**Background**

Laboratories that develop slow-release tablets must show how the drug dissolves as the dosage form passes through changing media. For this they need a reciprocating cylinder dissolution tester to USP Apparatus 3, with its water bath, heater and circulator. We expect to build 120 a year. The maker is a laboratory-instrument firm with a general machine, sheet-metal and plastics shop, its own assembly benches, and the usual outside suppliers of castings, mouldings, printed parts, glass, coatings and electronics.

**Goals**

- Dip seven samples together, then carry them unattended through six rows of vessels. A change to the next row takes no more than 15 s.
- Stroke 100 ± 1 mm, at 5 to 60 dips a minute.
- Hold the bath at 37 ± 0.5 °C, and reach that from 20 °C within 90 minutes.
- Let the laboratory's own sampling station draw from all seven working vessels at mid-depth of 250 mL.
- Keep evaporation low in working and waiting vessels.
- Let the analyst watch the dosage forms during a run.

**Constraints**

- It takes standard glass: outer vessels 47 mm in bore, 51 mm outside, 180 mm high, with a 58 mm lip; inner tubes 100 mm long and 24 mm in bore, with threaded ends.
- Everything, cords and hoses included, fits a bench space 1,100 mm wide, 900 mm deep and 850 mm high.
- No more than 65 kg without water, so that two people can place it.
- Single-phase 230 V, no more than 1.5 kW in all.
- No driven part may press on a hand with more than 150 N.
- Glassware must not drop when the power fails.
- Whatever touches the medium must bear 0.1 N hydrochloric acid.
- A water leak must not reach live parts.

The designer's answer:

The brief asks for a quick, exact 100 mm stroke, a lift that takes glass clear of the vessels, and a slow step to the next row. I give each its own drive.

**Moving the head, not the water**

Six rows at 80 mm pitch need 400 mm of travel, and the bath that holds them is 573 mm deep. If the bath moved under a fixed head, it would sweep 973 mm, more than the bench has. It would also shake about 450 N of water and filled glass. So the bath stands still and a bridge rolls over it.

The bath is 525 × 573 × 190.5 mm. Stainless steel would hide the tablets, so I use clear acrylic: a hot-bent 6 mm trough between 12 mm ends. Three routed acetal carriers hang 14 vessels each by their lips, on PP posts that stand on the bath's floor.

Around it goes a welded frame of 18 mm square 6061 bar. There are 5.3 m of bar, 4.6 kg in aluminium. Steel would add 9 kg and leave about 1 kg of the mass limit.

The bridge's moving mass is about 23.5 kg, or 230 N. It runs on two 16 mm hardened rails in four sealed ball bushes, each rated at 774 N. With half the weight on each 632 mm span, a rail sags about 0.8 mm. The pinions therefore mesh with the racks from below, where sag opens the mesh and cannot jam it.

Driving one side only would twist the bridge, because the rails are 616 mm apart and the bushes of a leg only 179 mm. A cross shaft drives a pinion on each side. The NEMA 23 stepper gives 0.71 × 1.16 N m usable, doubled by the leg belts, on a 13.5 mm pitch radius: 122 N at stall. Reaching 50 mm/s in 0.1 s takes 23.5 × 0.5 = 11.8 N, which leaves 122 − 11.8 = 110 N for friction, films and cords; their pull is still to be measured.

A round rail does not stop a leg from rocking sideways. The bridge is a portal, and its stiffness comes from the upper corners. A 100 N sideways push puts 50 N × 223 mm = 11 N m into each corner. The legs are 2 mm folded steel channels with a 5 mm threaded cap welded into the top. The tray, 3 mm aluminium with 34 mm flanges, is screwed to both caps.

**Stroke and lift**

A lead screw could do both vertical motions, but at 60 dips a minute the peak speed is 2π × 50 = 314 mm/s, or 9,400 rev/min on a 2 mm lead. A crank of 50 mm radius gives the stroke by geometry. One central crank would leave drag at an end station, 216 mm out, to the guide bushes as a couple. I use two cranks 180 mm apart, linked by a 1:1 toothed belt, with 16 mm rollers in slots of a milled crossbar. The design load is 35 N, so mid-stroke torque is 35 × 0.05 = 1.75 N m. The geared stepper is rated at 2.5 N m and peaks at 4.

The cranks ride on a carriage that a Tr8 × 2 screw lifts by 115 mm on two 12 mm rods. With the stroke that makes 215 mm. In row moves the longest cannula clears the rims by 5.6 mm, less the rails' sag. The screw's lead angle of 5° is below its friction angle, so it locks itself, and a brake on its motor makes sure of it. The carriage only rests on the nut block, so the lift cannot press down with more than the carried weight, 45 N, and nor can the crank while the lift is down.

**Seven stations**

Each glass tube is held between turned PP caps on a 6 mm shaft of 316 steel. A loose evaporation cap rides down with the tube and seats in the vessel's mouth, while the tube dips on beneath it. In a 47 mm bore, 250 mL stands 144 mm high, so the cannula's tip is set 72 mm above the floor. Cannula and glass are 2 mm apart. A pin on the rack marks each row, and an optical switch allows dipping only within 1.5 mm of it. Two spring rollers draw film over the waiting rows, and a clear lip on each film's hook covers the row next to the working one.

**Water beside mains**

An element in the bath would bring mains in among the glass. I heat outside it: an 800 W cartridge and a 316 water tube are clamped in a dry aluminium block. A partition shuts off the pump and its hose joints, and slots in the base drain that bay. A 120 °C cut-out on the block and a 60 °C limit on the tube are in series with the cartridge.

**Making and building 120 a year**

Sheet parts are laser-cut and folded, which needs no tooling of their own and asks for plain bends and reliefs. Most plates and blocks are sawn from bar, with related bores cut in one set-up. The stations' caps and shafts are turned. Only the two silicone key mats need moulds. Motors, belts, bearings, glass, pump, printer, display and power supplies are bought.

All three motors ride in the bridge. The mains cord and heater link run in coils from the hood to a cleat at the rear. Three leads hang in loops to the carriage and lift nut, and fourteen sampling lines run to a manifold on the right leg, where the laboratory's sampling station connects.

Frame, bath and deck come first, then carriers and vessels, then each leg as a unit with its rail and rack. The dip drive is built on the bench and lowered in with the tray. Cross shaft, leg belts, covers and hood follow; the heater and the cords are connected last. For service the hood's back and the leg covers unscrew, and the carriers lift out by hand slots.

**Against the brief**

- Stations and rows: met, seven by six.
- Row change: met. Up 3.8 s, across 1.6 s, down 3.8 s, and up to 1 s to bring the crank to the top: about 10 s of the 15 allowed.
- Stroke and rate: met by geometry and motor rating, 2 × 50 = 100 mm and up to 60 a minute. The rollers have 0.1 mm of play in their slots, against ± 1 mm, and the 1.75 N m needed is below the rated 2.5.
- Heating: to be tested. Taking the 450 N as 46 kg of water, 46 × 4.19 × 17 / 0.8 = 4,100 s, or 68 minutes before losses.
- 37 ± 0.5 °C: to be tested. At full power and 8 L/min the water gains 1.4 K in the heater; holding needs less.
- Sampling depth: met for 250 mL as filled. The dipped holder raises the surface, so the tip then lies a little below the middle. Other volumes need a cap with another cannula length.
- Evaporation: to be tested, with a known weakness. The films' hooks end 82 mm either side of the working row, and alone would leave the neighbouring rows, 80 mm away, only about half covered. So each hook carries a 1 mm polycarbonate lip that reaches 82 − (80 − 29) = 31 mm further in, over the whole mouths of the nearest vessels. The lip lies 17 mm above their rims, though, and that gap is open towards the working row. If too much vapour escapes there, the lip needs a skirt that hangs to just above the rims.
- View: met for the front row, through the clear bath: the tubes' lower screens move between 48 and 148 mm above the bench, and rail and film roller leave 33 to 187 mm open. To be tested for the rows behind, which are seen past the vessels ahead of them; from the side the legs hide their upper part.
- Standard glass: met for fit, with 52 mm holes for the 51 mm vessels and 59 mm recesses for their 58 mm lips. A vessel with less than about 165 mL in it floats in a full bath, so vessels go in filled with 200 to 300 mL and idle places stay open. But 300 mL is too much for a working vessel: it holds 307 mL, and the dipped tube's glass alone displaces 16. The upper limit must come down, by a sum that includes the caps, before release.
- Space: met, about 915 mm wide, 770 deep with cords, and 769 high, within 1,100 × 900 × 850.
- Mass: met by estimate, 55.2 kg of 65, without the guard panels; to be weighed.
- Power: met, 460 W for the tester and 820 W for the heater: 1,280 W of 1,500.
- Hand force: missed. Row travel gives 122 N and downward motion 45 N with the lift down, but the lift can press up with 200 − 45 = 155 N, or some 340 N when it moves slowly on a greased screw with a friction of 0.1, and the crank can exceed 150 N near the top of its stroke. With the lift up, the carriage is against its upper stop and cannot give way, so the crank can press down as hard. A hand between the caps and the tray is at risk. Near its dead centres the crank passes 150 N even at a low current, so lift and crank need a guard: clear panels between the legs, front and rear, the rear one notched for the sampling station's lines, with switches that stop both drives when a panel is opened. Still to be worked out are how the front panel opens for loading without hiding the keys, how the rear film's hook comes out past its panel, and a switch circuit that no single fault defeats.
- Power failure: to be tested. The lift's screw holds by friction, with little to spare once it is greased. Its motor therefore has a spring-applied brake that closes when the current fails. Even on a screw without friction, the carried 45 N would turn it with only 45 × 2 / 2π = 14 N mm, and the brake holds 250. It adds 32 mm to the motor, and so to the hood's height. The crossbar sinks against motor windings that a relay loads with resistors, at an estimated 0.1 m/s or less.
- Acid: met for the station parts in glass, PP and FKM, which handbooks list as resistant to dilute hydrochloric acid. The 316 shafts and cannulas in warm acid, the sampling lines, drips on the acetal carriers, and vapour on the steel nearby are to be tested.
- Leaks: partition and drain slots are in place; to be tested with water.

The model below still lacks the guard panels with their switches. I will not release it before they are in.

design.py (build123d, millimetres) builds the pieces and their assembly, and ends with product, the parts list, where each made piece names the folder of its shop programs. Its other words: bodies: what moves as one, the first standing still; joins: how the copies of a body hold; joints: a tree, each at 0 in the pose drawn; stops: copies that meet at the end of a range; loops: pins that close a linkage; couples: gears, screws, belts and cables; followers: pushed along until they touch; cables: drawn only; order: each copy with the way it comes from, and how far; show: about six seconds of the product at work; along: threaded on before the wire is fixed; carries: the load of its use; yearly: how many are made in a year; spec: the ratings, loads, sizes and flows of such a product; drives: what moves each axis; tools: tool points with their payload; unit: two parts of one bought reducer or screw. Part 1 of 5:

FILE: design.py
"""Reciprocating cylinder dissolution tester (USP Apparatus 3): seven stations, six rows, with its heater and circulator."""

import math

from build123d import *


X, Y, Z = Vector(1, 0, 0), Vector(0, 1, 0), Vector(0, 0, 1)
LOW = (Align.CENTER, Align.CENTER, Align.MIN)
HIGH = (Align.CENTER, Align.CENTER, Align.MAX)
SIDES = (1, -1)
PITCH = {3: 0.5, 4: 0.7, 5: 0.8, 6: 1}
CLEAR, WIDE = {3: 3.4, 4: 4.5, 5: 5.5}, {4: 4.8}  # wide where a bend lies between the holes
SINK = {3: 6.8, 4: 9, 5: 11.2}  # ISO 10642 heads
CLINCH = {3: (4.2, 6.3, 1.5), 4: (5.4, 7.9, 2), 5: (6.4, 8.7, 2)}  # shank, body, height
LEAD_IN, FIT, GRIP = 0.5, 0.02, 0.01  # the play of a located shaft or a bonded bush, and the grip on a pressed bearing
EDGE_BREAK = 0.3  # on the panels' cut edges that a hand meets

# Stations and rows
STATION_PITCH, ROW_PITCH = 72, 80
STATIONS = [k * STATION_PITCH for k in range(-3, 4)]
ROWS = [(k - 2.5) * ROW_PITCH for k in range(6)]
HEAD_Y = ROWS[-1]
ROW_TRAVEL, OVERRUN = ROWS[-1] - ROWS[0], 1
LIFT_UP, LIFT_DOWN, CRANK_R = 45, 70, 50

# Frame and deck
FOOT_H, FOOT_X = 15, 164
BAR, FRAME_X, FRAME_Y = 18, 284, 316
DECK_Z, DECK_T, FLOOR_T = 215, 3, 3
POST_X, POST_Y, POST_L = FRAME_X - BAR / 2, FRAME_Y - BAR / 2, DECK_Z - DECK_T - FOOT_H
SIDE_RAIL_L, CROSS_RAIL_L = 2 * (FRAME_Y - BAR), 2 * (FRAME_X - BAR)
DECK_SCREW_Y = (-250, 0, 250)
DECK_END_X, POST_SCREW_Z, BUFFER_SCREW_Z = 249, (182.5, 147.5), 55
DECK_WINDOW_X, DECK_WINDOW_Y, TONGUE_X, TONGUE_W, TONGUE_PLAY = 253, 241, 244, 10, 1  # a carrier grows 1.7 in a bath at 55 C

# Bath, carriers and vessels
BATH_W, BATH_D, BATH_H, BATH_T, BATH_END_T, BATH_BEND = 525, 573, 190.5, 6, 12, 12
BATH_Z, BATH_X, BUFFER_T = FOOT_H + FLOOR_T, BATH_W / 2, 10
PORT_D, ELBOW_OUT, ELBOW_TAIL = 20, 42.5, (14, 44)
DRAIN_AT, OUTLET_AT, INLET_AT = (-240, 55), (0, 52), (240, 92)  # y, z
PROBE_AT = (-ROW_PITCH, OUTLET_AT[1])  # as low as the outlet, so that it is wet while the pump draws
STEM_L, STEM_BORE, PICK_UP_GAP = 20, 11, 2  # the drain siphons the bath down to the gap
CARRIER_W, CARRIER_D, CARRIER_T = 499, 158, 12
CARRIER_Y = [k * 2 * ROW_PITCH for k in (-1, 0, 1)]
CARRIER_HOLES = [(x, s * ROW_PITCH / 2, 0) for s in SIDES for x in STATIONS[::s]]
HAND_SLOTS, HAND_SLOT = [(s * 2.5 * STATION_PITCH, 0, 0) for s in SIDES], (60, 20)
FINGER_W, FINGER_R, FINGER_DEPTH, FINGER_ANGLE = 17, 36, 7, 50  # two notches reach under each vessel's lip
FINGER_LEANS = (-1, 1, 1, 1, -1, -1, 1)  # station by station, clear of the posts
CARRIER_LEAD_IN, CARRIER_LEAD_ANGLE = 3, 30
DRIP_NOTCHES, DRIP_NOTCH_D = [(s * 234, t * ROW_PITCH, 0) for s in SIDES for t in SIDES], 8  # two carriers' notches make a round hole in their seam
CARRIER_POSTS = [(x, t * 68, 0) for x, _, _ in HAND_SLOTS for t in SIDES]
CARRIER_POST_D, CARRIER_POST_L, CARRIER_POST_THREAD, CARRIER_POST_EDGE = 16, DECK_Z - CARRIER_T - BATH_Z - BATH_T, 12, 1
VESSEL_D, VESSEL_BORE, VESSEL_H, VESSEL_LIP, VESSEL_LIP_H, VESSEL_PLAY = 51, 47, 180, 58, 3, 1  # they go in filled with 200 to 300 mL, which keeps them down; an idle place stays open

# Rails, racks, corner brackets and cover rollers
RAIL_X, RAIL_Z, RAIL_D = 308, 204, 16
BRACKET_T, BRACKET_RIM, BRACKET_H, BRACKET_SLIT, BRACKET_SCREW_Z = 8, 12, 75, 3, (203, 165)
RAIL_L = 2 * (FRAME_Y + BRACKET_T)
RACK, RACK_Z, RACK_PIN, MODULE, PINION_TEETH, BACKLASH = 15, 163.5, 4, 1.5, 18, 0.15
RACK_FRONT, MESH_SET = 1 - FRAME_Y, 1  # the rack is short of the welded frame; the pinions can be set up or down
RACK_PITCH_LINE = -RACK / 2 + MODULE
DRIVE_Y = -44  # pinions and cross shaft, ahead of the dip shafts
RACK_GAPS = [HEAD_Y + DRIVE_Y + k * math.pi * MODULE for k in range(-88, 4)]
PINION_Z = RACK_Z + RACK_PITCH_LINE - MODULE * PINION_TEETH / 2
FLAG_D, FLAG_L, FLAG_UP, FLAG_WAY = 3, 14, 7, 8  # a pin stands on the right rack at each row
ROLLER_D, ROLLER_L, ROLLER_OUT, EAR_X, EAR_T, AXLE_SQUARE = 31, 508, 10, 256, 2, 4
WHEEL_D, WHEEL_T, WHEEL_GAP, WHEEL_FLUTES, WHEEL_SQUARE = 15, 5, 0.5, 10, AXLE_SQUARE - 0.08  # a thumb wheel on each axle's left end winds the roller's spring
FILM_W, HOOK_W, HOOK_H, HOOK_T = 484, 15, 10, 2
FILM_LIP, FILM_LIP_T = 31, 1  # from the hook to the far side of the nearest vessels' lips

# The mains cord and the heater link are coiled between the hood and a cleat on the rear right bracket
CLEAT_T, CLEAT_Y, CLEAT_Z, CLEAT_SCREW_Z, CLEAT_CLIP_AT, CLEAT_THREAD = 6, (313, 349), (141, 247), (148, 186), [(332.5, 240), (332.5, 228)], 12
CORD_D, CORD_SPACER_L, CORD_COIL_R, CORD_COIL_X, CORD_COIL_Z, CORD_TURNS = 7, 10, 10.5, (308, 339), 405, 18
P_CLIP_T, P_CLIP_W, P_CLIP_REACH, P_CLIP_LEGS = 1.2, 10, 11.5, 2.6
P_CLIP_EYE = CORD_D / 2 + P_CLIP_T

# Legs
LEG_X, LEG_W, LEG_D, LEG_T, LEG_LOW = 288, 55, 220, 2, 118
HOOD_Z = 427
LEG_CAP_W, LEG_CAP_T, LEG_CAP_PLAY = 49.5, 5, 0.1
BLOCK_W, BLOCK_L, BLOCK_H, BLOCK_LOW, BUSH_D = 50, 37, 60, 18, 28
BLOCK_Y = LEG_D / 2 - LEG_T - BLOCK_L / 2
BLOCK_IN = RAIL_X - LEG_X - LEG_T
BLOCK_FRONT_HOLES = [(x, s * BLOCK_L / 2, 21) for s in SIDES for x in (-7.5, 5.5)]
BLOCK_WEB_HOLES = [(-BLOCK_IN, y, 36) for y in (-10, 10)]
BLOCK_COVER_HOLE, BLOCK_THREAD, BLOCK_RELIEF = (BLOCK_W - BLOCK_IN, 0, 0), 10, 1.5
LEG_SPACER_Z, LEG_COVER_T = 392, 1.5
ROW_SWITCH_AT = (305, 146)  # x, z
FORK, FORK_SLOT, FORK_FOOT, FORK_HOLES = (13.4, 6, 12), 6, 3, [(s * 4, 6) for s in SIDES]  # the optical switch that sees the rows' pins
FORK_BLOCK, FORK_Z, FORK_SET, FORK_BLOCK_THREAD = (26, 22, 8), 186, 1.5, 9  # slots set it to the vessels' rows
FORK_BLOCK_HOLES = [(-BLOCK_IN, FORK_HOLES[0][1] + s * 6, FORK_BLOCK[2] / 2) for s in SIDES]
LUG_Z, LUG_T, LUG_W, COVER_BAR, COVER_BAR_L, COVER_BAR_HOLE = 230, 2, 34, 10, 512, 250

# Row drive, 2:1 in all: the motor stalls at 120 N on the racks, under the 150 N that IEC 61010-1 allows on a hand
BELT_PITCH, BELT_W = 3, 9  # HTD 3M
SMALL, LARGE, CRANK_TEETH = 20, 40, 60
LEG_BELT, MOTOR_BELT, CRANK_BELT = 237, 65, 180
PULLEY_HUB, PULLEY_FLANGE, PULLEY_FACE = 7.5, 1.2, 10.3
PULLEY_L, PULLEY_MID = PULLEY_HUB + 2 * PULLEY_FLANGE + PULLEY_FACE, PULLEY_HUB + PULLEY_FLANGE + PULLEY_FACE / 2
SHAFT_D, BEARING_D, SEAT_L, SEAT_THROUGH, RING_D, SPACER_L = 8, 16, 5, 13, 10.5, 6  # 688 bearings
SEAT_D = BEARING_D - GRIP
PINION_X, PINION_W, PINION_L, PINION_HUB, PINION_SHOULDER = 301, 14, 35, 20, 22.5
PULLEY_X, CROSS_SHAFT_L = 316.5, 674
AXLE_FLANGE, AXLE_FLANGE_L, AXLE_SEAT = 24, 9, PINION_X - LEG_X - LEG_T
AXLE_L, AXLE_THREAD = AXLE_SEAT + PINION_L + 0.1, 9
STAND_T, STAND_W, STAND_H, STAND_HOLE, STAND_EDGE, STAND_SEAT, SHIM_T = 25, 60, 40, 24, 6, 22, 1
STAND_X = PULLEY_X - SPACER_L
MOTOR_X, MOTOR_BRACKET_T, MOTOR_BRACKET_W, NEMA23, NEMA23_HOLES, NEMA23_PILOT = 255, 3, 62, 56.4, 47.14, 38.1
MOTOR_PULLEY_X, FLAT, FLAT_L = MOTOR_X + MOTOR_BRACKET_T + 1, 0.5, 10
MOTOR_FOOT_HOLES = [(-24, y, 0) for y in (-20, 20)]
LEG_CAP_HOLES = [(STAND_X - STAND_EDGE, s * DRIVE_Y + t * STAND_HOLE) for s in SIDES for t in SIDES] + [(x, s * 92) for s in SIDES for x in (298, 326)]
BELT_NOTCH_X, BELT_NOTCH_W = 322, 30

# Tray and hood
HOOD_X, HOOD_H, HOOD_D, HOOD_T = 343, 341.6, 255, 2
HOOD_Y = HEAD_Y - LEG_D / 2
SEAM, SHOULDER, LEAN, BROW, LIP = 34, 69, 24.5, 8, 20
TRAY_T, TRAY_X, TRAY_D, TRAY_TAB_Y, HOOD_SCREW_Z = 3, HOOD_X - HOOD_T, HOOD_D - HOOD_T, (32, 228), 19
TRAY_Z, TRAY_PLAY = HOOD_Z + TRAY_T, 0.6
BACK_SCREWS = [(x, HOOD_SCREW_Z) for x in (-280, 0, 280)] + [(x, HOOD_H - 12) for x in (-180, 0, 180)]
WINDOW_W, WINDOW_H, WINDOW_Z, DISPLAY_HOLES = 148, 28, 652, (183, 47)
KEY, KEY_PITCH, KEY_PLAY, KEYS_Z, STANDOFF_L, BOARD_T = 12.5, 16.8, 0.4, 575, 10, 1.6
BOARD_HOLE, STUD_BOARD_HOLE = 3.2, 3.7  # on pressed standoffs, and on welded ones
KEY_ROWS = [[1] * 13, [1.5] + [1] * 10 + [1.5], [1] * 11 + [2], [1.5] + [1] * 10 + [1.5], [1] * 13]
KEYS = [((sum(row[:k]) + w / 2 - 6.5) * KEY_PITCH, (2 - r) * KEY_PITCH, KEY + (w - 1) * KEY_PITCH) for r, row in enumerate(KEY_ROWS) for k, w in enumerate(row)]
KEY_MAT, KEY_WEB, KEY_PROUD, PLUNGER_D, SWITCH_H, STUD_FLANGE = (220, 83), 1, 1.2, 4, 5.3, 7.5
KEY_BOARD, KEY_BOARD_HOLES = (-113, 143, -48.5, 48.5), [(x, s * 44.2) for x in (-105, -35, 35, 105) for s in SIDES]
PRINTER_AT, PRINTER_Y, PRINTER_CUT, PRINTER_HOLE = 150, 54, (91, 57), 51  # along the slope, and behind the front
INLET_CUT, INLET_HOLE, INLET_AT_BACK = (27.5, 47.5), 20, (298, 66)  # IEC C14
CORD_CLIP_AT = (INLET_AT_BACK[0] + P_CLIP_REACH, HOOD_SCREW_Z)
SOCKET_D, LINK_AT, SERIAL_AT, EARTH_AT = 16, (250, 180), (195, 180), (298, 125)  # GX16
TRAY_EARTH_AT, HOOD_EARTH_AT = (240, HOOD_SCREW_Z), (200, HOOD_H - 12)
TAG_T, EARTH_WASHER_T, EARTH_NUT_H = 0.8, 0.5, 3.2
PLATE_Y, PLATE_X, PLATE_H, PLATE_T, PLATE_FOOT = 296, (-64, 280), 150, 2, 28
PLATE_FOOT_HOLES = [(x, 17, 0) for x in (-30, 115, 260)]
CONTROLLER_AT, CONTROLLER, CONTROLLER_HOLES = (30, 90), (-75, 75, -62, 50), [(x, y) for x in (-70, 0, 70) for y in (45, -57)]
CONTROLLER_PLUGS = {"printer": (-58, 42), "keyboard": (-41, 42), "heater link": (-26, 42), "serial": (-13, 42), "display": (21, 42), "lift switch": (44, 43), "dip switch": (56, 43),
                    "dip motor": (68, 21), "lift motor": (68, -4), "row motor": (68, -29), "supply": (10, -50), "row switch": (-46, -48), "flag switch": (-32, -48), "seat switch": (-18, -48)}
KEY_BOARD_PLUG = (135, 0)
SUPPLY_AT, SUPPLY_HOLES = (195, 90), [(s * 58.5, t * 38.5) for s in SIDES for t in SIDES]
MANIFOLD, MANIFOLD_FOOT, MANIFOLD_Y, MANIFOLD_DOWN = (21, 25, 52), (4, 55), 27, 1  # its foot lies forward along the right leg, under two nuts
MANIFOLD_PORTS = [(s * 3.5, -MANIFOLD[1] / 2, -12 - 6 * k) for k in range(7) for s in SIDES]
MANIFOLD_HOLES = [(MANIFOLD[0] / 2, -58, z) for z in (-14, -45)]
STUD_RELIEF = 8
LINE_D, PORT_BORE, PORT_SEAT = 1.6, 3, 7  # each union goes in from behind, where a wider bore leads it to its short seat
CLIP_EYE = 3.8  # from the face that a clip sticks to

# Lift and dip drive; y is measured from the dip shafts
SLOT_Z = 646
CRANK_Z, CRANK_X = SLOT_Z - CRANK_R, CRANK_BELT * BELT_PITCH / 2 / 3
HEAD_PLATE, HEAD_PLATE_T, TOP_PLATE, TOP_PLATE_T, PLATES_FRONT, TOP_PLATE_Z = (464, 90), 8, (390, 100), 6, -12, 709
LIFT_Y, LIFT_ROD_D, GUIDE_ROD_D, ROD_SEAT, ROD_THREAD = 64, 12, 8, 3, 14
LIFT_RODS, GUIDE_RODS = [(s * 145, LIFT_Y) for s in SIDES], [(s * 2.5 * STATION_PITCH, 0) for s in SIDES]
NUT_ROD_X = -50  # a third guide rod keeps the lift's nut from turning
THIN_RODS = GUIDE_RODS + [(NUT_ROD_X, LIFT_Y)]
ROD_Z = TRAY_Z + HEAD_PLATE_T - ROD_SEAT
ROD_L = TOP_PLATE_Z + ROD_SEAT - ROD_Z
HEAD_PLATE_SCREWS = [(x, y) for x in (-200, 0, 200) for y in (18, 66)]
NEMA17, NEMA17_HOLES, PILOT_D, GEARBOX_PCD = 42.3, 31, 22, 35
LIFT_MOTOR_HOLES, LEAD_SCREW_L = [(s * NEMA17_HOLES / 2, t * NEMA17_HOLES / 2) for s in SIDES for t in SIDES], 200
LIFT_BRAKE_D, LIFT_BRAKE_L = 40, 32  # on the lift motor's back, under the hood's top
CRADLE, CRADLE_T, CRADLE_DROP, CRADLE_FLANGE, CRADLE_PLAY = (50, 44), 2, 26, 19, 1  # the lift motor hangs through a notch in the top plate
CRADLE_HOLES = [(s * 37, t * 14) for s in SIDES for t in SIDES]
CARRIAGE, CARRIAGE_T, CARRIAGE_Y = (336, 80), 8, 41
GEARBOX_HOLES = [(s * GEARBOX_PCD / 8 ** 0.5, t * GEARBOX_PCD / 8 ** 0.5) for s in SIDES for t in SIDES]
LIFT_BUSH_L, LIFT_BUSH_HOLES = 70, [(s * 15.25, t * 25) for s in SIDES for t in SIDES]
LIFT_LUG, LIFT_LUG_Z, LIFT_LUG_BORE, LIFT_LUG_SCREW_X = (72, 30, 16), 28, 11, (-14, 14)
NUT_BLOCK, NUT_BLOCK_END, NUT_BLOCK_SLOT, NUT_BORE, NUT_HOLES = (78, 25, 12), 15, (11, GUIDE_ROD_D + 0.3), 10.4, [(8, 0), (0, 8), (-8, 0), (0, -8)]
SEAT_SWITCH_X, SWITCH_GAP = -28, 1
DISC_D, DISC_T, DISC_FLAG, DISC_FLAG_R, DISC_PCD, DISC_SET = 110, 6, 10, 66, 36, 1.1
SWITCH_D, SWITCH_PITCH, SWITCH_L, LIFT_SWITCH_AT = 8, 1, 40, (60, CARRIAGE_Y + CARRIAGE_T / 2)
DIP_SWITCH_X = CRANK_X - DISC_FLAG_R + SWITCH_D / 2
DISC_HOLES = [(DISC_PCD / 2 * math.cos(math.radians(a)), DISC_PCD / 2 * math.sin(math.radians(a))) for a in (90, 210, 330)]
HOUSING_D, HOUSING_L, HOUSING_PILOT, GEARBOX_THREAD, CRANK_SHAFT_OUT, BELT_SET, SHAFT_KEY = 45, 20, 3, 9, 24, 0.6, 3
CROSSBAR, CROSSBAR_TOP, SLOT_L, SLOT_W, GUIDE_BUSH_D, SHAFT_SOCKET = (450, 20, 40), 12, 120, 16.1, 15, 15
CROSSBAR_LOW = CROSSBAR_TOP - CROSSBAR[2]
SET_SCREW_Z, COLLAR_L, BUMPER_T = CROSSBAR_LOW + 7, 12, 3

# Sample holders and evaporation caps, to USP <711> Apparatus 3
HOLDER_Z, CAP_D, CAP_THREAD, CAP_PITCH, CAP_DEPTH, CAP_FLOOR, CAP_RELIEF = 215, 34.9, 32, 1.5, 10.5, 2.5, 3
TUBE_D, TUBE_BORE, TUBE_L, SCREEN_D, SCREEN_T = 28, 24, 100, 31.75, 0.8
LOWER_CAP_H, CAP_RECESS = CAP_DEPTH + CAP_FLOOR, 1
TUBE_Z = HOLDER_Z + CAP_FLOOR + SCREEN_T
UPPER_CAP_Z, UPPER_CAP_H, AIR_HOLE, AIR_R = TUBE_Z + TUBE_L + SCREEN_T - CAP_DEPTH, 28, 3.9, 8.5
DIP_SHAFT_D, DIP_SHAFT_L, CAP_SOCKET, CAP_RAMP, RING_GROOVES, GROOVE_D, GROOVE_W = 6, 310, 15, 2, (1.5, 11.5), 4.5, 1.3
DIP_SHAFT_Z = UPPER_CAP_Z + UPPER_CAP_H - CAP_SOCKET
EVAP_D, EVAP_H, EVAP_BORE, EVAP_ROOF, EVAP_NOSE, EVAP_CONE, EVAP_BOSS, EVAP_BOSS_H, EVAP_GUIDE = 50.8, 66.8, 37, 4, 40, 17, 13, 12, 6.1
EVAP_Z = UPPER_CAP_Z + UPPER_CAP_H + EVAP_ROOF - EVAP_H
EVAP_RECESS_D, EVAP_RECESS = 26, 2  # under the roof, it joins the upper cap's air holes to the vents, so that the tube drains
# With the cap seated, the sample cannula's tip lies 72 above the vessel's floor
CANNULA_D, CANNULA_WALL, CANNULA_R, CANNULA_UP, SAMPLE_L, RETURN_L, SLEEVE_L = 2, 0.3, 20.5, 11, 176, 50, 27
CANNULA_HOLE, CANNULA_MOUTH = CANNULA_D - 0.03, CANNULA_D + 0.6  # a reamed press fit; the sleeve on each cannula is its shoulder
CHANNEL_D, CHANNEL_R, CHANNEL_L = 8, 18, 56  # room for the cannulas in the cap's wall
CANNULA_AT, CHANNEL_AT = [[(r * math.cos(math.radians(a)), r * math.sin(math.radians(a))) for a in (230, 50)] for r in (CANNULA_R, CHANNEL_R)]
EVAP_VENTS = [(12 * math.cos(math.radians(a)), 12 * math.sin(math.radians(a))) for a in (140, 320)]

# Heater and circulator, about the middle of its lower front edge
HEATER_AT = Vector(474.5, -116, 8)
HEATER_W, HEATER_D, HEATER_H, HEATER_T, HEATER_LEAN, HEATER_BROW = 187, 360, 184, 1.5, 30, 5
HEATER_X = HEATER_W / 2 - HEATER_T
HEATER_SLOPE = Vector(0, HEATER_LEAN, HEATER_H).normalized()
HEATER_FACE = Plane(origin=(0, 0, 0), x_dir=X, z_dir=X.cross(HEATER_SLOPE))
TAB_W, TAB_H, TAB_HOLE = 24, 20, 12
COVER_TABS = [(Vector(0, 180, HEATER_H), -Z), (HEATER_SLOPE * 93, -HEATER_FACE.z_dir)]  # a point on the outer face, and the way inward
BASE_TABS = [(Vector(0, 170, 0), Z), (Vector(0, HEATER_D, 97), -Y)]
HEATER_KEYS_AT, HEATER_KEY_PITCH, HEATER_MAT = (42, 80.5), 17.5, (72, 68)
HEATER_KEYS = [((k - 1.5) * HEATER_KEY_PITCH, (1.5 - r) * HEATER_KEY_PITCH, KEY) for r in range(4) for k in range(4)]
READOUT_AT, READOUT, LAMPS, LAMP_D = (-47.5, 106), (49, 15), [(-68, 94 - 6.5 * k) for k in range(5)], 3.2
RED_WINDOW, WINDOW_T = (-75, -19, 63, 118), 1
HEATER_BOARD, HEATER_BOARD_HOLES = (-83, 83, 22, 142), [(x, y) for x in (-78, 0, 78) for y in (36, 128)]
HEATER_PLUGS = {"supply": (-60, 29), "relay": (-40, 29), "pump": (-20, 29), "link": (25, 29), "probe": (55, 29)}
PUMP_AT, PUMP_HOLES, PUMP_PAD, PUMP_PAD_T = Vector(50.5, 325, OUTLET_AT[1] - HEATER_AT.Z), [(s * 26, y) for s in SIDES for y in (-70, -35)], (64, 50), 3
# The water stays in one stainless tube, which a dry split block clamps to the cartridge
FLOW_AT, FLOW_BLOCK, CLAMP_T, CLAMP_GAP = Vector(-45.5, 260, INLET_AT[1] - HEATER_AT.Z), (25, 160, 60), 15, 1
FLOW_LOW, CARTRIDGE_Z, CARTRIDGE_D, FLOW_SPACER = -42.5, -26.5, 16, 40
FLOW_TOP, FLOW_MID = FLOW_LOW + FLOW_BLOCK[2], (CLAMP_GAP + FLOW_BLOCK[0]) / 2
FLOW_FEET = [(x, t * 65, FLOW_LOW) for x in (11, 21) for t in SIDES]
CLAMP_SCREWS, CUTOUT_PITCH, BLOCK_EARTH_AT = [(y, -13) for y in (-50, 0, 50)], 24, (FLOW_MID, 55, FLOW_TOP)
COIL_D, COIL_WALL, COIL_RISE, COIL_TURN_Y, COIL_ENDS_Y, LIMIT_Y = 14, 1, 72, 130, (401, 255), 155
BEAD_D, BEAD_NOSE_D, BEAD_BORE, BEAD_L = 16, 15, COIL_D + 0.1, 4  # each end of the tube has a bead, behind which its hose is clipped
LIMIT_CLIP_T, LIMIT_CLIP_L, LIMIT_CLIP_MOUTH = 0.4, 16, 12.5
COIL_ACROSS = Vector(PUMP_AT.X - FLOW_AT.X, 0, COIL_RISE)
COIL_BACK = FLOW_AT + COIL_ACROSS
# A partition shuts the pump and its two hose joints off from all that is live
WALL_X, WALL_Y, WALL_FOOT, WALL_PLAY, WALL_RELIEF = -4, 205, 20, 0.5, 45
WALL_SCREWS, WALL_EARTH_AT = [(WALL_X + 12, y) for y in (262, 340)], (235, 50)
GROMMETS = {"Tube grommet": (18, COIL_D - 1, (COIL_BACK.X, COIL_BACK.Z)), "Lead grommet": (12, 8, (20, 135))}  # hole, bore, and x and z; a second tube grommet seals the back wall
RELAY_AT, RELAY_HOLES, SMALL_SUPPLY_AT, SMALL_SUPPLY_HOLES = (45, 130), (-23.8, 23.8), (-40, 90), (-27.5, 27.5)
HEATER_INLET_AT, HEATER_SOCKETS, HEATER_EARTH_AT = (-45, 146), [(15, 158), (55, 158)], (-45, 35)
HEATER_BOND_Y, HEATER_BOND_Z = 150, 70  # earth studs of the cover and the sides
HEATER_FEET = [(s * 72, y) for s in SIDES for y in (35, 335)]
HOSE_D, HOSE_BORE, HOSE_TURN_Y, HOSE_BEND, HOSE_GRIP = 19, 12.7, 290, 50, 28


def belt_centres(teeth, n1, n2):
    """The distance between two pulleys that a belt of so many teeth joins."""
    run, step = (teeth - (n1 + n2) / 2) * BELT_PITCH, (n2 - n1) * BELT_PITCH / (2 * math.pi)
    return (run + math.sqrt(run * run - 8 * step * step)) / 4


CROSS_Z = round(PINION_Z + belt_centres(LEG_BELT, LARGE, SMALL), 2)
MOTOR_Z = round(CROSS_Z + belt_centres(MOTOR_BELT, SMALL, SMALL), 2)


# Features that many pieces share


def aim(at, z, x=None):
    """The place at a point whose z axis has that direction."""
    return Plane(origin=at, z_dir=z, x_dir=x).location


def block(x0, x1, y0, y1, z0, z1, mode=Mode.ADD):
    with Locations(((x0 + x1) / 2, (y0 + y1) / 2, (z0 + z1) / 2)):
        Box(abs(x1 - x0), abs(y1 - y0), abs(z1 - z0), mode=mode)


def boss(points, out, d, length):
    with Locations(*[aim(p, out) for p in points]):
        Cylinder(d / 2, length, align=LOW)


def holes(points, out, d, depth):
    """Holes from points on a face; out is the way that the face looks."""
    with Locations(*[aim(p, out) for p in points]):
        Cylinder(d / 2, depth, align=HIGH, mode=Mode.SUBTRACT)


def sunk(points, out, d, across):
    """Countersinks of 90 degrees on holes of d."""
    with Locations(*[aim(p, out) for p in points]):
        Cone(d / 2, across / 2, (across - d) / 2, align=HIGH, mode=Mode.SUBTRACT)


def seats(points, out, d, depth):
    """Fitting bores with their lead-in."""
    holes(points, out, d, depth)
    sunk(points, out, d, d + 2 * LEAD_IN)


def tapped(points, out, d, depth):
    """Blind threads; the core hole runs three pitches deeper."""
    holes(points, out, d, depth)
    holes(points, out, round(d - PITCH[d], 1), depth + 3 * PITCH[d])


def level(points, z):
    return [(p[0], p[1], z) for p in points]


def spin(profile, mode=Mode.ADD):
    """Revolves a half section of (radius, z) about z."""
    with BuildSketch(Plane.XZ) as half:
        Polygon(*profile, align=None)
    revolve(half.sketch, Axis.Z, mode=mode)


def outline(corners, radii, plane=Plane.XY):
    """A polygon with one radius for each corner, 0 where it stays sharp."""
    with BuildSketch(plane) as shape:
        turn = sum(a[0] * b[1] - a[1] * b[0] for a, b in zip(corners, corners[1:] + corners[:1]))
        Polygon(*(corners if turn > 0 else corners[::-1]), align=None)
        for corner, r in zip(corners, radii):
            if r:
                fillet(shape.vertices().sort_by_distance((*corner, 0))[0], r)
    return shape.sketch


def strip(path, t, radii, plane):
    """The section of a bent sheet: path runs along one face, the metal lies to its left, radii are the inside ones."""
    points = [Vector(p) for p in path]
    ways = [(b - a).normalized() for a, b in zip(points, points[1:])]
    left = [Z.cross(w) for w in ways]
    shifts = [left[0], *[(a + b) / (1 + a.dot(b)) for a, b in zip(left, left[1:])], left[-1]]
    other = [((p + s * t).X, (p + s * t).Y) for p, s in zip(points, shifts)]
    outer = [a.cross(b).Z > 0 for a, b in zip(ways, ways[1:])]
    near, far = [r + t * o for r, o in zip(radii, outer)], [r + t * (not o) for r, o in zip(radii, outer)]
    return outline(list(path) + other[::-1], [0, *near, 0, 0, *far[::-1], 0], plane)


def pads(plane, places, height, r=0, mode=Mode.ADD):
    """A pattern of rounded rectangles (x, y, width, height) that stand on the plane."""
    for size in sorted({p[2:] for p in places}):
        with BuildSketch() as shape:
            RectangleRounded(*size, r) if r else Rectangle(*size)
        pad = extrude(shape.sketch, amount=height, mode=Mode.PRIVATE)
        with Locations(*[plane.location * Pos(x, y) for x, y, *other in places if tuple(other) == size]):
            add(pad, mode=mode)


def windows(plane, places, depth, r=0):
    """Cuts (x, y, width, height) through a sheet that lies behind the plane."""
    pads(plane.offset(-depth), places, depth, r, Mode.SUBTRACT)


def edge_tab(edge, out, up, width, height, t, hole, hole_at):
    """A tab bent up flush with a sheet's edge, between two reliefs, with one hole."""
    plane = Plane(origin=edge, x_dir=out, z_dir=up)
    with Locations(plane.location):
        block(-3 * t, 0, -width / 2 - t, width / 2 + t, 0, t, Mode.SUBTRACT)
    extrude(strip([(-3 * t, 0), (0, 0), (0, height)], t, [t], Plane(origin=edge, x_dir=out, z_dir=out.cross(up))), amount=width / 2, both=True)
    holes([Vector(edge) + up * hole_at], out, hole, t)


def key_windows(keys, at):
    return [(at[0] + x, at[1] + y, w + 2 * KEY_PLAY, KEY + 2 * KEY_PLAY) for x, y, w in keys]


def inlet_cut(plane, at, t):
    windows(plane, [(*at, *INLET_CUT)], t, 2)
    holes([plane.from_local_coords((at[0] + s * INLET_HOLE, at[1])) for s in SIDES], plane.z_dir, CLINCH[3][0], t)


# Frame, bath and carriers

POST_HOLES = [(0, -BAR / 2, z - FOOT_H) for z in BRACKET_SCREW_Z]
POST_SIDE_HOLES = [(BAR / 2, 0, z - FOOT_H) for z in POST_SCREW_Z]
DECK_HOLES = [(0, y, BAR / 2) for y in DECK_SCREW_Y]
DECK_END_HOLES = [(s * DECK_END_X, 0, BAR / 2) for s in SIDES]
FOOT_HOLES = [(s * FOOT_X, 0, -BAR / 2) for s in SIDES]
BUFFER_HOLES = [(BATH_END_T / 2, t * BATH_D / 2, BUFFER_SCREW_Z - BATH_Z) for t in (-1, 1)]
FRAME_THREAD, BUFFER_THREAD, BUFFER_HOLE = 11, 9, BUFFER_T / 2


def make_frame_post():
    with BuildPart() as post:
        Box(BAR, BAR, POST_L, align=LOW)
        tapped(POST_HOLES, -Y, 5, FRAME_THREAD)
        holes(POST_SIDE_HOLES, X, 4, BAR)  # right through, so that one post serves all corners
    return post.part


def make_lower_side_rail():
    with BuildPart() as rail:
        Box(BAR, SIDE_RAIL_L, BAR)
    return rail.part


def make_upper_side_rail():
    with BuildPart() as rail:
        Box(BAR, SIDE_RAIL_L, BAR)
        tapped(DECK_HOLES, Z, 4, FRAME_THREAD)
    return rail.part


def make_lower_cross_rail():
    with BuildPart() as rail:
        Box(CROSS_RAIL_L, BAR, BAR)
        holes(FOOT_HOLES, -Z, 6, BAR)
    return rail.part


def make_upper_cross_rail():
    with BuildPart() as rail:
        Box(CROSS_RAIL_L, BAR, BAR)
        holes(DECK_END_HOLES, Z, 4, BAR)
    return rail.part


def make_frame_floor():
    with BuildPart() as floor:
        Box(CROSS_RAIL_L, SIDE_RAIL_L, FLOOR_T, align=LOW)
        holes([(s * 200, t * 230, FLOOR_T) for s in SIDES for t in SIDES], Z, 12, FLOOR_T)  # spilt water runs off here
    return floor.part


def make_deck():
    with BuildPart() as deck:
        with BuildSketch():
            RectangleRounded(2 * FRAME_X, 2 * FRAME_Y, 2)
            RectangleRounded(2 * DECK_WINDOW_X, 2 * DECK_WINDOW_Y, 3, mode=Mode.SUBTRACT)
            with Locations(*[(s * (TONGUE_X + TONGUE_W), y) for s in SIDES for y in CARRIER_Y]):
                SlotOverall(2 * TONGUE_W, TONGUE_W)  # tongues that locate the carriers
        extrude(amount=DECK_T)
        holes([(s * POST_X, y, DECK_T) for s in SIDES for y in DECK_SCREW_Y], Z, CLEAR[4], DECK_T)
        holes([(x, t * POST_Y, DECK_T) for x, _, _ in DECK_END_HOLES for t in SIDES], Z, CLEAR[4], DECK_T)
    return deck.part


def make_bath_trough():
    y = BATH_D / 2
    with BuildPart() as trough:
        extrude(strip([(-y, BATH_H), (-y, 0), (y, 0), (y, BATH_H)], BATH_T, [BATH_BEND] * 2, Plane.YZ), amount=BATH_X - BATH_END_T, both=True)
    return trough.part


def make_left_bath_end():
    with BuildPart() as end:
        block(0, BATH_END_T, -BATH_D / 2, BATH_D / 2, 0, BATH_H)
        for hole, out in zip(BUFFER_HOLES, (-Y, Y)):
            tapped([hole], out, 4, BUFFER_THREAD)
    return end.part


def make_right_bath_end():
    with BuildPart() as end:
        add(make_left_bath_end())
        holes([(BATH_END_T, y, z - BATH_Z) for y, z in (DRAIN_AT, OUTLET_AT, INLET_AT, PROBE_AT)], X, PORT_D + 0.5, BATH_END_T)
    return end.part


def make_bath_buffer():
    """A rubber strip on each edge of the bath's ends; it keeps the bath off the frame."""
    with BuildPart() as buffer:
        Box(BATH_END_T, BUFFER_T, BATH_H, align=LOW)
        holes([(0, BUFFER_T / 2, BUFFER_SCREW_Z - BATH_Z)], Y, BUFFER_HOLE, BUFFER_T)
    return buffer.part


FINGER_NOTCHES = [(hole, lean * FINGER_ANGLE) for hole, lean in zip(CARRIER_HOLES, FINGER_LEANS * 2)]
CARRIER_LEAD_H = CARRIER_LEAD_IN / math.tan(math.radians(CARRIER_LEAD_ANGLE))


def carrier_plan():
    with BuildSketch() as plan:
        RectangleRounded(CARRIER_W, CARRIER_D, 4)
        with Locations(*[(s * (TONGUE_X + (TONGUE_W - TONGUE_PLAY) / 2), 0) for s in SIDES]):
            Circle((TONGUE_W + TONGUE_PLAY) / 2, mode=Mode.SUBTRACT)
        fillet(plan.vertices().filter_by_position(Axis.Y, -TONGUE_W, TONGUE_W), 3.5)
    return plan.face()


def make_carrier():
    with BuildPart() as carrier:
        extrude(carrier_plan(), amount=CARRIER_T, dir=-Z)
        sole = carrier.faces().sort_by(Axis.Z)[0]
        chamfer(sole.edges(), CARRIER_LEAD_IN, CARRIER_LEAD_H, reference=sole)  # it slides down between the deck's tongues
        with BuildSketch():
            with Locations(*HAND_SLOTS):
                SlotOverall(*HAND_SLOT, rotation=90)
        extrude(amount=-CARRIER_T, mode=Mode.SUBTRACT)
        with BuildSketch():
            with Locations(*[Location(hole, angle) for hole, angle in FINGER_NOTCHES]):
                SlotCenterToCenter(2 * FINGER_R, FINGER_W)
        extrude(amount=-FINGER_DEPTH, mode=Mode.SUBTRACT)
        holes(CARRIER_HOLES, Z, VESSEL_D + VESSEL_PLAY, CARRIER_T)
        holes(CARRIER_HOLES, Z, VESSEL_LIP + VESSEL_PLAY, VESSEL_LIP_H)
        holes(DRIP_NOTCHES, Z, DRIP_NOTCH_D, CARRIER_T)
        holes(CARRIER_POSTS, Z, CLEAR[5], CARRIER_T)
        sunk(CARRIER_POSTS, Z, CLEAR[5], SINK[5])
    return carrier.part


def make_carrier_post():
    r = CARRIER_POST_D / 2
    with BuildPart() as post:
        spin([(0, 0), (r - CARRIER_POST_EDGE, 0), (r, CARRIER_POST_EDGE), (r, CARRIER_POST_L), (0, CARRIER_POST_L)])
        tapped([(0, 0, CARRIER_POST_L)], Z, 5, CARRIER_POST_THREAD)
    return post.part


# Guides and legs

BRACKET_HOLES = [(POST_X - RAIL_X, z - RAIL_Z, BRACKET_T / 2) for z in BRACKET_SCREW_Z]
CLEAT_HOLES = [(BRACKET_RIM, z - RAIL_Z, 0) for z in CLEAT_SCREW_Z]
RAIL_BORE = RAIL_D + FIT
RACK_END_DEPTH, RACK_PIN_HOLE = 10, RACK_PIN - FIT
FLAG_HOLES, FLAG_HOLE = [(0, y, RACK / 2) for y in ROWS], FLAG_D - FIT


def bracket_blank():
    inner, low = FRAME_X - BAR - RAIL_X, BRACKET_RIM - BRACKET_H
    with BuildPart() as blank:
        extrude(outline([(inner, low), (BRACKET_RIM, low), (BRACKET_RIM, BRACKET_RIM), (inner, BRACKET_RIM)], [1, 4, 4, 1]), amount=BRACKET_T / 2, both=True)
    return blank.part


def make_corner_bracket():
    with BuildPart() as bracket:
        add(bracket_blank())
        holes([(0, 0, BRACKET_T / 2)], Z, RAIL_BORE, BRACKET_T)
        holes(BRACKET_HOLES, Z, CLEAR[5], BRACKET_T)
        holes([(0, RACK_Z - RAIL_Z, BRACKET_T / 2)], Z, RACK_PIN + 0.2, BRACKET_T)
        holes([(0, BRACKET_RIM, 0)], Y, 4, BRACKET_RIM)
        block(0, BRACKET_RIM, -BRACKET_SLIT / 2, BRACKET_SLIT / 2, -BRACKET_T / 2, BRACKET_T / 2, Mode.SUBTRACT)
        tapped(CLEAT_HOLES, X, 4, CLEAT_THREAD)
    return bracket.part


CLEAT_FOOT_HOLES, CLEAT_CLIP_HOLES = [(0, FRAME_Y + BRACKET_T / 2, z) for z in CLEAT_SCREW_Z], [(0, y, z) for y, z in CLEAT_CLIP_AT]


def make_cord_cleat():
    """It carries a clip on each face, and ends short of the rear roller."""
    (front, rear), (low, top) = CLEAT_Y, CLEAT_Z
    with BuildPart() as cleat:
        extrude(outline([(front, low), (rear, low), (rear, top), (front, top)], [4, 20, 4, 12], Plane.YZ), amount=CLEAT_T, dir=X)
        holes(CLEAT_FOOT_HOLES, -X, CLEAR[4], CLEAT_T)
        holes(CLEAT_CLIP_HOLES, -X, 4, CLEAT_T)
    return cleat.part


def make_rail():
    with BuildPart() as rail:
        Cylinder(RAIL_D / 2, RAIL_L)
        chamfer(rail.edges().filter_by(GeomType.CIRCLE), LEAD_IN)
    return rail.part


def make_rack():
    slope, half = math.tan(math.radians(20)), math.pi * MODULE / 4
    mouth, root = half + MODULE * slope, half - 1.25 * MODULE * slope
    gaps = [(y + u, v - RACK / 2) for y in RACK_GAPS for u, v in ((-mouth, 0), (-root, 2.25 * MODULE), (root, 2.25 * MODULE), (mouth, 0))]
    with BuildPart() as rack:
        extrude(outline([(RACK_FRONT, -RACK / 2), *gaps, (FRAME_Y, -RACK / 2), (FRAME_Y, RACK / 2), (RACK_FRONT, RACK / 2)], [], Plane.YZ.offset(-RACK / 2)), amount=RACK, dir=X)
        holes([(0, RACK_FRONT, 0)], -Y, RACK_PIN_HOLE, RACK_END_DEPTH)
        tapped([(0, FRAME_Y, 0)], Y, 4, RACK_END_DEPTH)
        holes(FLAG_HOLES, Z, FLAG_HOLE, FLAG_L - FLAG_UP)
    return rack.part


def make_roller_ear():
    x = EAR_X - POST_X
    with BuildPart() as ear:
        extrude(strip([(x, ROLLER_OUT + 6), (x, 0), (BAR / 2, 0)], EAR_T, [EAR_T], Plane.XZ), amount=11, both=True)
        holes([(0, 0, EAR_T)], Z, CLEAR[5], EAR_T)
        windows(Plane.YZ.offset(x + EAR_T), [(0, ROLLER_OUT, AXLE_SQUARE + 0.3, AXLE_SQUARE + 0.3)], EAR_T)
    return ear.part


def make_leg():
    """A channel that opens outward, about the rail's axis. The same piece serves both sides."""
    web, y, top, low = LEG_X - RAIL_X, LEG_D / 2, HOOD_Z - RAIL_Z, LEG_LOW - RAIL_Z
    with BuildPart() as leg:
        extrude(strip([(web + LEG_W, y), (web, y), (web, -y), (web + LEG_W, -y)], LEG_T, [LEG_T] * 2, Plane.XY.offset(low)), amount=top - low)
        for s in SIDES:
            holes([(0, s * y, 0)], Y * s, RAIL_D + 3, LEG_T)
            holes([(x, s * y, z) for x, _, z in BLOCK_FRONT_HOLES[:2]], Y * s, WIDE[4], LEG_T)
            windows(Plane.XZ.offset(s * y - LEG_T * (s - 1) / 2), [(0, RACK_Z - RAIL_Z, RACK + 4, RACK + 4), (0, RACK_Z - RAIL_Z + FLAG_UP, FLAG_WAY, RACK + 4)], LEG_T, 1.5)
            holes([(web, s * BLOCK_Y + v, z) for _, v, z in BLOCK_WEB_HOLES] + [(web, s * BLOCK_Y, LEG_SPACER_Z - RAIL_Z)], -X, WIDE[4], LEG_T)
        with BuildSketch(Plane.YZ.offset(web)):
            with Locations(*[(s * DRIVE_Y, PINION_Z - RAIL_Z) for s in SIDES]):
                SlotOverall(CLEAR[5] + 2 * MESH_SET, CLEAR[5], rotation=90)
            with Locations(*[(v, FORK_Z + z - RAIL_Z) for _, v, z in FORK_BLOCK_HOLES]):
                SlotOverall(CLEAR[4] + 2 * FORK_SET, CLEAR[4])
        extrude(amount=LEG_T, mode=Mode.SUBTRACT)
        holes([(ROW_SWITCH_AT[0] - RAIL_X, y, ROW_SWITCH_AT[1] - RAIL_Z)], Y, SWITCH_D + 0.3, LEG_T)
    return leg.part


LEG_CAP_THREADS = [(x - RAIL_X, y, 0) for x, y in LEG_CAP_HOLES]


def make_leg_cap():
    """Welded to the web and both flanges, flush with the leg's top. A pair of screws beside each flange takes a sideways push into the tray."""
    x0, x1, y, r = -BLOCK_IN, LEG_CAP_W - BLOCK_IN, LEG_D / 2 - LEG_T - LEG_CAP_PLAY, LEG_T + 0.5
    with BuildPart() as cap:
        extrude(outline([(x0, -y), (x1, -y), (x1, y), (x0, y)], [r, 0, 0, r]), amount=LEG_CAP_T, dir=-Z)
        windows(Plane.XY, [(BELT_NOTCH_X - RAIL_X + 15, s * DRIVE_Y, 30, BELT_NOTCH_W) for s in SIDES], LEG_CAP_T, 3)
        holes(LEG_CAP_THREADS, Z, 5, LEG_CAP_T)
    return cap.part


def make_flag_switch_block():
    """About the switch's seat, above its beam."""
    length, w, h = FORK_BLOCK
    with BuildPart() as body:
        with Locations((length / 2 - BLOCK_IN, FORK_HOLES[0][1], 0)):
            Box(length, w, h, align=LOW)
        holes(level(FORK_HOLES, 0), -Z, 3, h)
        tapped(FORK_BLOCK_HOLES, -X, 4, FORK_BLOCK_THREAD)
    return body.part


def make_leg_cover():
    """Its lower edge turns in, and keeps fingers from the pinion and the belt."""
    low, t = LEG_LOW - RAIL_Z, LEG_COVER_T
    with BuildPart() as cover:
        extrude(strip([(LEG_T + 0.5 - BLOCK_W, low), (t, low), (t, HOOD_Z - RAIL_Z - 0.5)], t, [t], Plane.XZ), amount=LEG_D / 2 - LEG_T - 0.4, both=True)
        holes([(LEG_COVER_T, s * BLOCK_Y, z) for s in SIDES for z in (0, LEG_SPACER_Z - RAIL_Z)], X, WIDE[4], t)
    return cover.part


def make_bush_block():
    with BuildPart() as body:
        block(-BLOCK_IN, BLOCK_W - BLOCK_IN, -BLOCK_L / 2, BLOCK_L / 2, -BLOCK_LOW, BLOCK_H - BLOCK_LOW)
        chamfer(body.edges().filter_by(Axis.Z).group_by(Axis.X)[0], BLOCK_RELIEF)  # clears the leg's bends
        for s in SIDES:
            seats([(0, s * BLOCK_L / 2, 0)], Y * s, BUSH_D + FIT, BLOCK_L)
            tapped([p for p in BLOCK_FRONT_HOLES if p[1] * s > 0], Y * s, 4, BLOCK_THREAD)
        tapped(BLOCK_WEB_HOLES, -X, 4, BLOCK_THREAD)
        tapped([BLOCK_COVER_HOLE], X, 4, BLOCK_THREAD)
    return body.part


def make_bar_lug():
    """About the lower edge of its face on the leg."""
    up = RAIL_Z + BLOCK_WEB_HOLES[0][2] - LUG_Z
    with BuildPart() as lug:
        extrude(strip([(COVER_BAR_HOLE - LEG_X - 6, 0), (0, 0), (0, up + 7)], LUG_T, [LUG_T], Plane.XZ), amount=LUG_W / 2, both=True)
        holes([(0, y, up) for _, y, _ in BLOCK_WEB_HOLES], X, CLEAR[4], LUG_T)
        with BuildSketch():
            with Locations((COVER_BAR_HOLE - LEG_X, 0)):
                SlotOverall(CLEAR[4] + 2, CLEAR[4])
        extrude(amount=LUG_T, mode=Mode.SUBTRACT)
    return lug.part


COVER_BAR_HOLES = [(s * COVER_BAR_HOLE, 0, COVER_BAR / 2) for s in SIDES]


def make_cover_bar():
    """The cover film's hook lies over this bar, and follows the bridge."""
    with BuildPart() as bar:
        Box(COVER_BAR_L, COVER_BAR, COVER_BAR)
        holes(COVER_BAR_HOLES, Z, 4, COVER_BAR)
    return bar.part


def make_film_hook():
    """A channel that lies over its bar, back up. The film's end is taped to it; it lifts off to uncover the vessels."""
    with BuildPart() as hook:
        Box(FILM_W, HOOK_W, HOOK_H, align=LOW)
        with Locations((0, 0, HOOK_T)):
            Box(FILM_W, HOOK_W - 2 * HOOK_T, HOOK_H, align=LOW, mode=Mode.SUBTRACT)
    return hook.part


def make_film_lip():
    """A clear strip on the hook's back, in the hook's axes; it covers the row next to the working one."""
    with BuildPart() as lip:
        pads(Plane.XY.offset(-FILM_LIP_T), [(0, -FILM_LIP / 2, FILM_W, HOOK_W + FILM_LIP)], FILM_LIP_T, 2)
    return lip.part


# Row drive


def gear_outline(module, teeth, backlash):
    """Involute teeth of 20 degrees; one is centred on +x."""
    pitch, angle = module * teeth / 2, math.radians(20)
    base, tip, root = pitch * math.cos(angle), pitch + module, pitch - 1.25 * module
    half = lambda r: (math.pi * module / 2 - backlash) / (2 * pitch) + math.tan(angle) - angle - math.tan(math.acos(base / r)) + math.acos(base / r)
    at = lambda r, a: (r * math.cos(a), r * math.sin(a))
    radii, step = (base, pitch + 0.1 * module, tip), 2 * math.pi / teeth
    foot = half(base) + 0.1 * module / root
    with BuildSketch() as gear:
        with BuildLine():
            for a in (k * step for k in range(teeth)):
                for s in SIDES:
                    ThreePointArc(*[at(r, a + s * half(r)) for r in radii])
                    Line(at(base, a + s * half(base)), at(root, a + s * foot))
                ThreePointArc(at(tip, a - half(tip)), at(tip, a), at(tip, a + half(tip)))
                ThreePointArc(at(root, a + foot), at(root, a + step / 2), at(root, a + step - foot))
        make_face()
    return gear.sketch


PINION_HUB_D = PINION_HUB - 0.03
PINION_STEP = PULLEY_X - PINION_X


def make_pinion():
    r = PINION_HUB_D / 2
    with BuildPart() as pinion:
        extrude(gear_outline(MODULE, PINION_TEETH, BACKLASH), amount=PINION_W, dir=Z)
        spin([(0, PINION_W), (PINION_SHOULDER / 2, PINION_W), (PINION_SHOULDER / 2, PINION_STEP), (r, PINION_STEP), (r, PINION_L - LEAD_IN), (r - LEAD_IN, PINION_L), (0, PINION_L)])
        holes([(0, 0, PINION_L)], Z, SEAT_THROUGH, PINION_L)
        seats([(0, 0, 0)], -Z, SEAT_D, SEAT_L)
        seats([(0, 0, PINION_L)], Z, SEAT_D, SEAT_L)
    return pinion.part


AXLE_PROFILE = [(SHAFT_D / 2 - 0.4, AXLE_L), (SHAFT_D / 2, AXLE_L - 0.4), (SHAFT_D / 2, AXLE_SEAT), (RING_D / 2, AXLE_SEAT), (RING_D / 2, AXLE_FLANGE_L), (AXLE_FLANGE / 2, AXLE_FLANGE_L), (AXLE_FLANGE / 2, 0)]

def make_pinion_axle():
    with BuildPart() as axle:
        spin([(0, 0), (0, AXLE_L), *AXLE_PROFILE])
        tapped([(0, 0, 0)], -Z, 5, AXLE_THREAD)
        tapped([(0, 0, AXLE_L)], Z, 5, AXLE_THREAD)
    return axle.part


SHAFT_FLATS = [s * (x + PULLEY_HUB / 2) for s in SIDES for x in (PULLEY_X, MOTOR_PULLEY_X)]


def make_cross_shaft():
    """The pulleys' set screws bear on flats; it goes in either way round."""
    with BuildPart() as shaft:
        Cylinder(SHAFT_D / 2, CROSS_SHAFT_L)
        chamfer(shaft.edges().filter_by(GeomType.CIRCLE), LEAD_IN)
        with Locations(*[(SHAFT_D / 2, 0, z) for z in SHAFT_FLATS]):
            Box(2 * FLAT, SHAFT_D, FLAT_L, mode=Mode.SUBTRACT)
    return shaft.part


STAND_LOW = TRAY_Z + SHIM_T - CROSS_Z
STAND_HOLES = [(-STAND_EDGE, s * STAND_HOLE, STAND_LOW + STAND_H) for s in SIDES]


def make_shaft_stand():
    """Two bearings take the pull of the overhung pulley; shims under it tighten the leg's belt."""
    with BuildPart() as stand:
        block(-STAND_T, 0, -STAND_W / 2, STAND_W / 2, STAND_LOW, STAND_LOW + STAND_H)
        holes([(0, 0, 0)], X, SEAT_THROUGH, STAND_T)
        seats([(0, 0, 0)], X, SEAT_D, STAND_SEAT)
        holes(STAND_HOLES, Z, CLEAR[5], STAND_H)
    return stand.part


def make_motor_bracket():
    """The slots let the motor rise to tighten its belt."""
    t, up = MOTOR_BRACKET_T, MOTOR_Z - TRAY_Z
    with BuildPart() as bracket:
        extrude(strip([(-34, 0), (t, 0), (t, up + MOTOR_BRACKET_W / 2 + 1)], t, [t], Plane.XZ), amount=MOTOR_BRACKET_W / 2, both=True)
        with BuildSketch(Plane.YZ):
            with Locations((0, up)):
                SlotOverall(NEMA23_PILOT + 3.4, NEMA23_PILOT + 0.4, rotation=90)
                with GridLocations(NEMA23_HOLES, NEMA23_HOLES, 2, 2):
                    SlotOverall(CLEAR[4] + 3, CLEAR[4], rotation=90)
            with Locations((0, CROSS_Z - TRAY_Z)):
                Circle(SHAFT_D / 2 + 2)
        extrude(amount=t, mode=Mode.SUBTRACT)
        holes(MOTOR_FOOT_HOLES, -Z, CLINCH[5][0], t)
    return bracket.part


# Tray and hood, about the middle of the hood's lower front edge

TAN_LEAN = math.tan(math.radians(LEAN))
SLOPE = Plane(origin=(HOOD_X, 0, SHOULDER), x_dir=(-TAN_LEAN, 0, 1), z_dir=(1, 0, TAN_LEAN))  # x up the right slope, y to the front
INNER_SHOULDER = SHOULDER - HOOD_T * math.tan(math.radians(LEAN / 2))


def hood_inside(z):
    """Half the width between the hood's sloping sides at that height."""
    return TRAY_X - (z - INNER_SHOULDER) * TAN_LEAN


def make_tray():
    mid = HEAD_Y - HOOD_Y
    through = lambda points, d: holes([(p[0], mid + p[1], TRAY_T) for p in points], Z, d, TRAY_T)
    with BuildPart() as tray:
        extrude(strip([(0, SEAM), (0, 0), (TRAY_D, 0), (TRAY_D, SEAM)], TRAY_T, [BROW - TRAY_T] * 2, Plane.YZ), amount=TRAY_X - TRAY_PLAY, both=True)
        for s in SIDES:
            for y in TRAY_TAB_Y:
                edge_tab((s * TRAY_X, y, 0), X * s, Z, TAB_W, SEAM - 4, TRAY_T, CLINCH[4][0], HOOD_SCREW_Z)
        windows(Plane.XY.offset(TRAY_T), [(s * (BELT_NOTCH_X + 15), mid + t * DRIVE_Y, 30, BELT_NOTCH_W) for s, t in ((1, 1), (-1, 1), (1, -1))], TRAY_T, 3)
        through([(x, 0) for x in STATIONS], DIP_SHAFT_D + 3)
        through(LIFT_RODS + THIN_RODS, 12)
        through([(s * x, y) for s in SIDES for x, y in LEG_CAP_HOLES] + HEAD_PLATE_SCREWS, CLEAR[5])
        through([(MOTOR_X + x, DRIVE_Y + y) for x, y, _ in MOTOR_FOOT_HOLES] + [(x, PLATE_Y - HEAD_Y + y) for x, y, _ in PLATE_FOOT_HOLES], CLEAR[5])
        holes([(x, TRAY_D, z) for x, z in BACK_SCREWS[:3] + [CORD_CLIP_AT]], Y, CLINCH[4][0], TRAY_T)
        holes([(TRAY_EARTH_AT[0], TRAY_D, TRAY_EARTH_AT[1])], Y, 4, TRAY_T)
    return tray.part
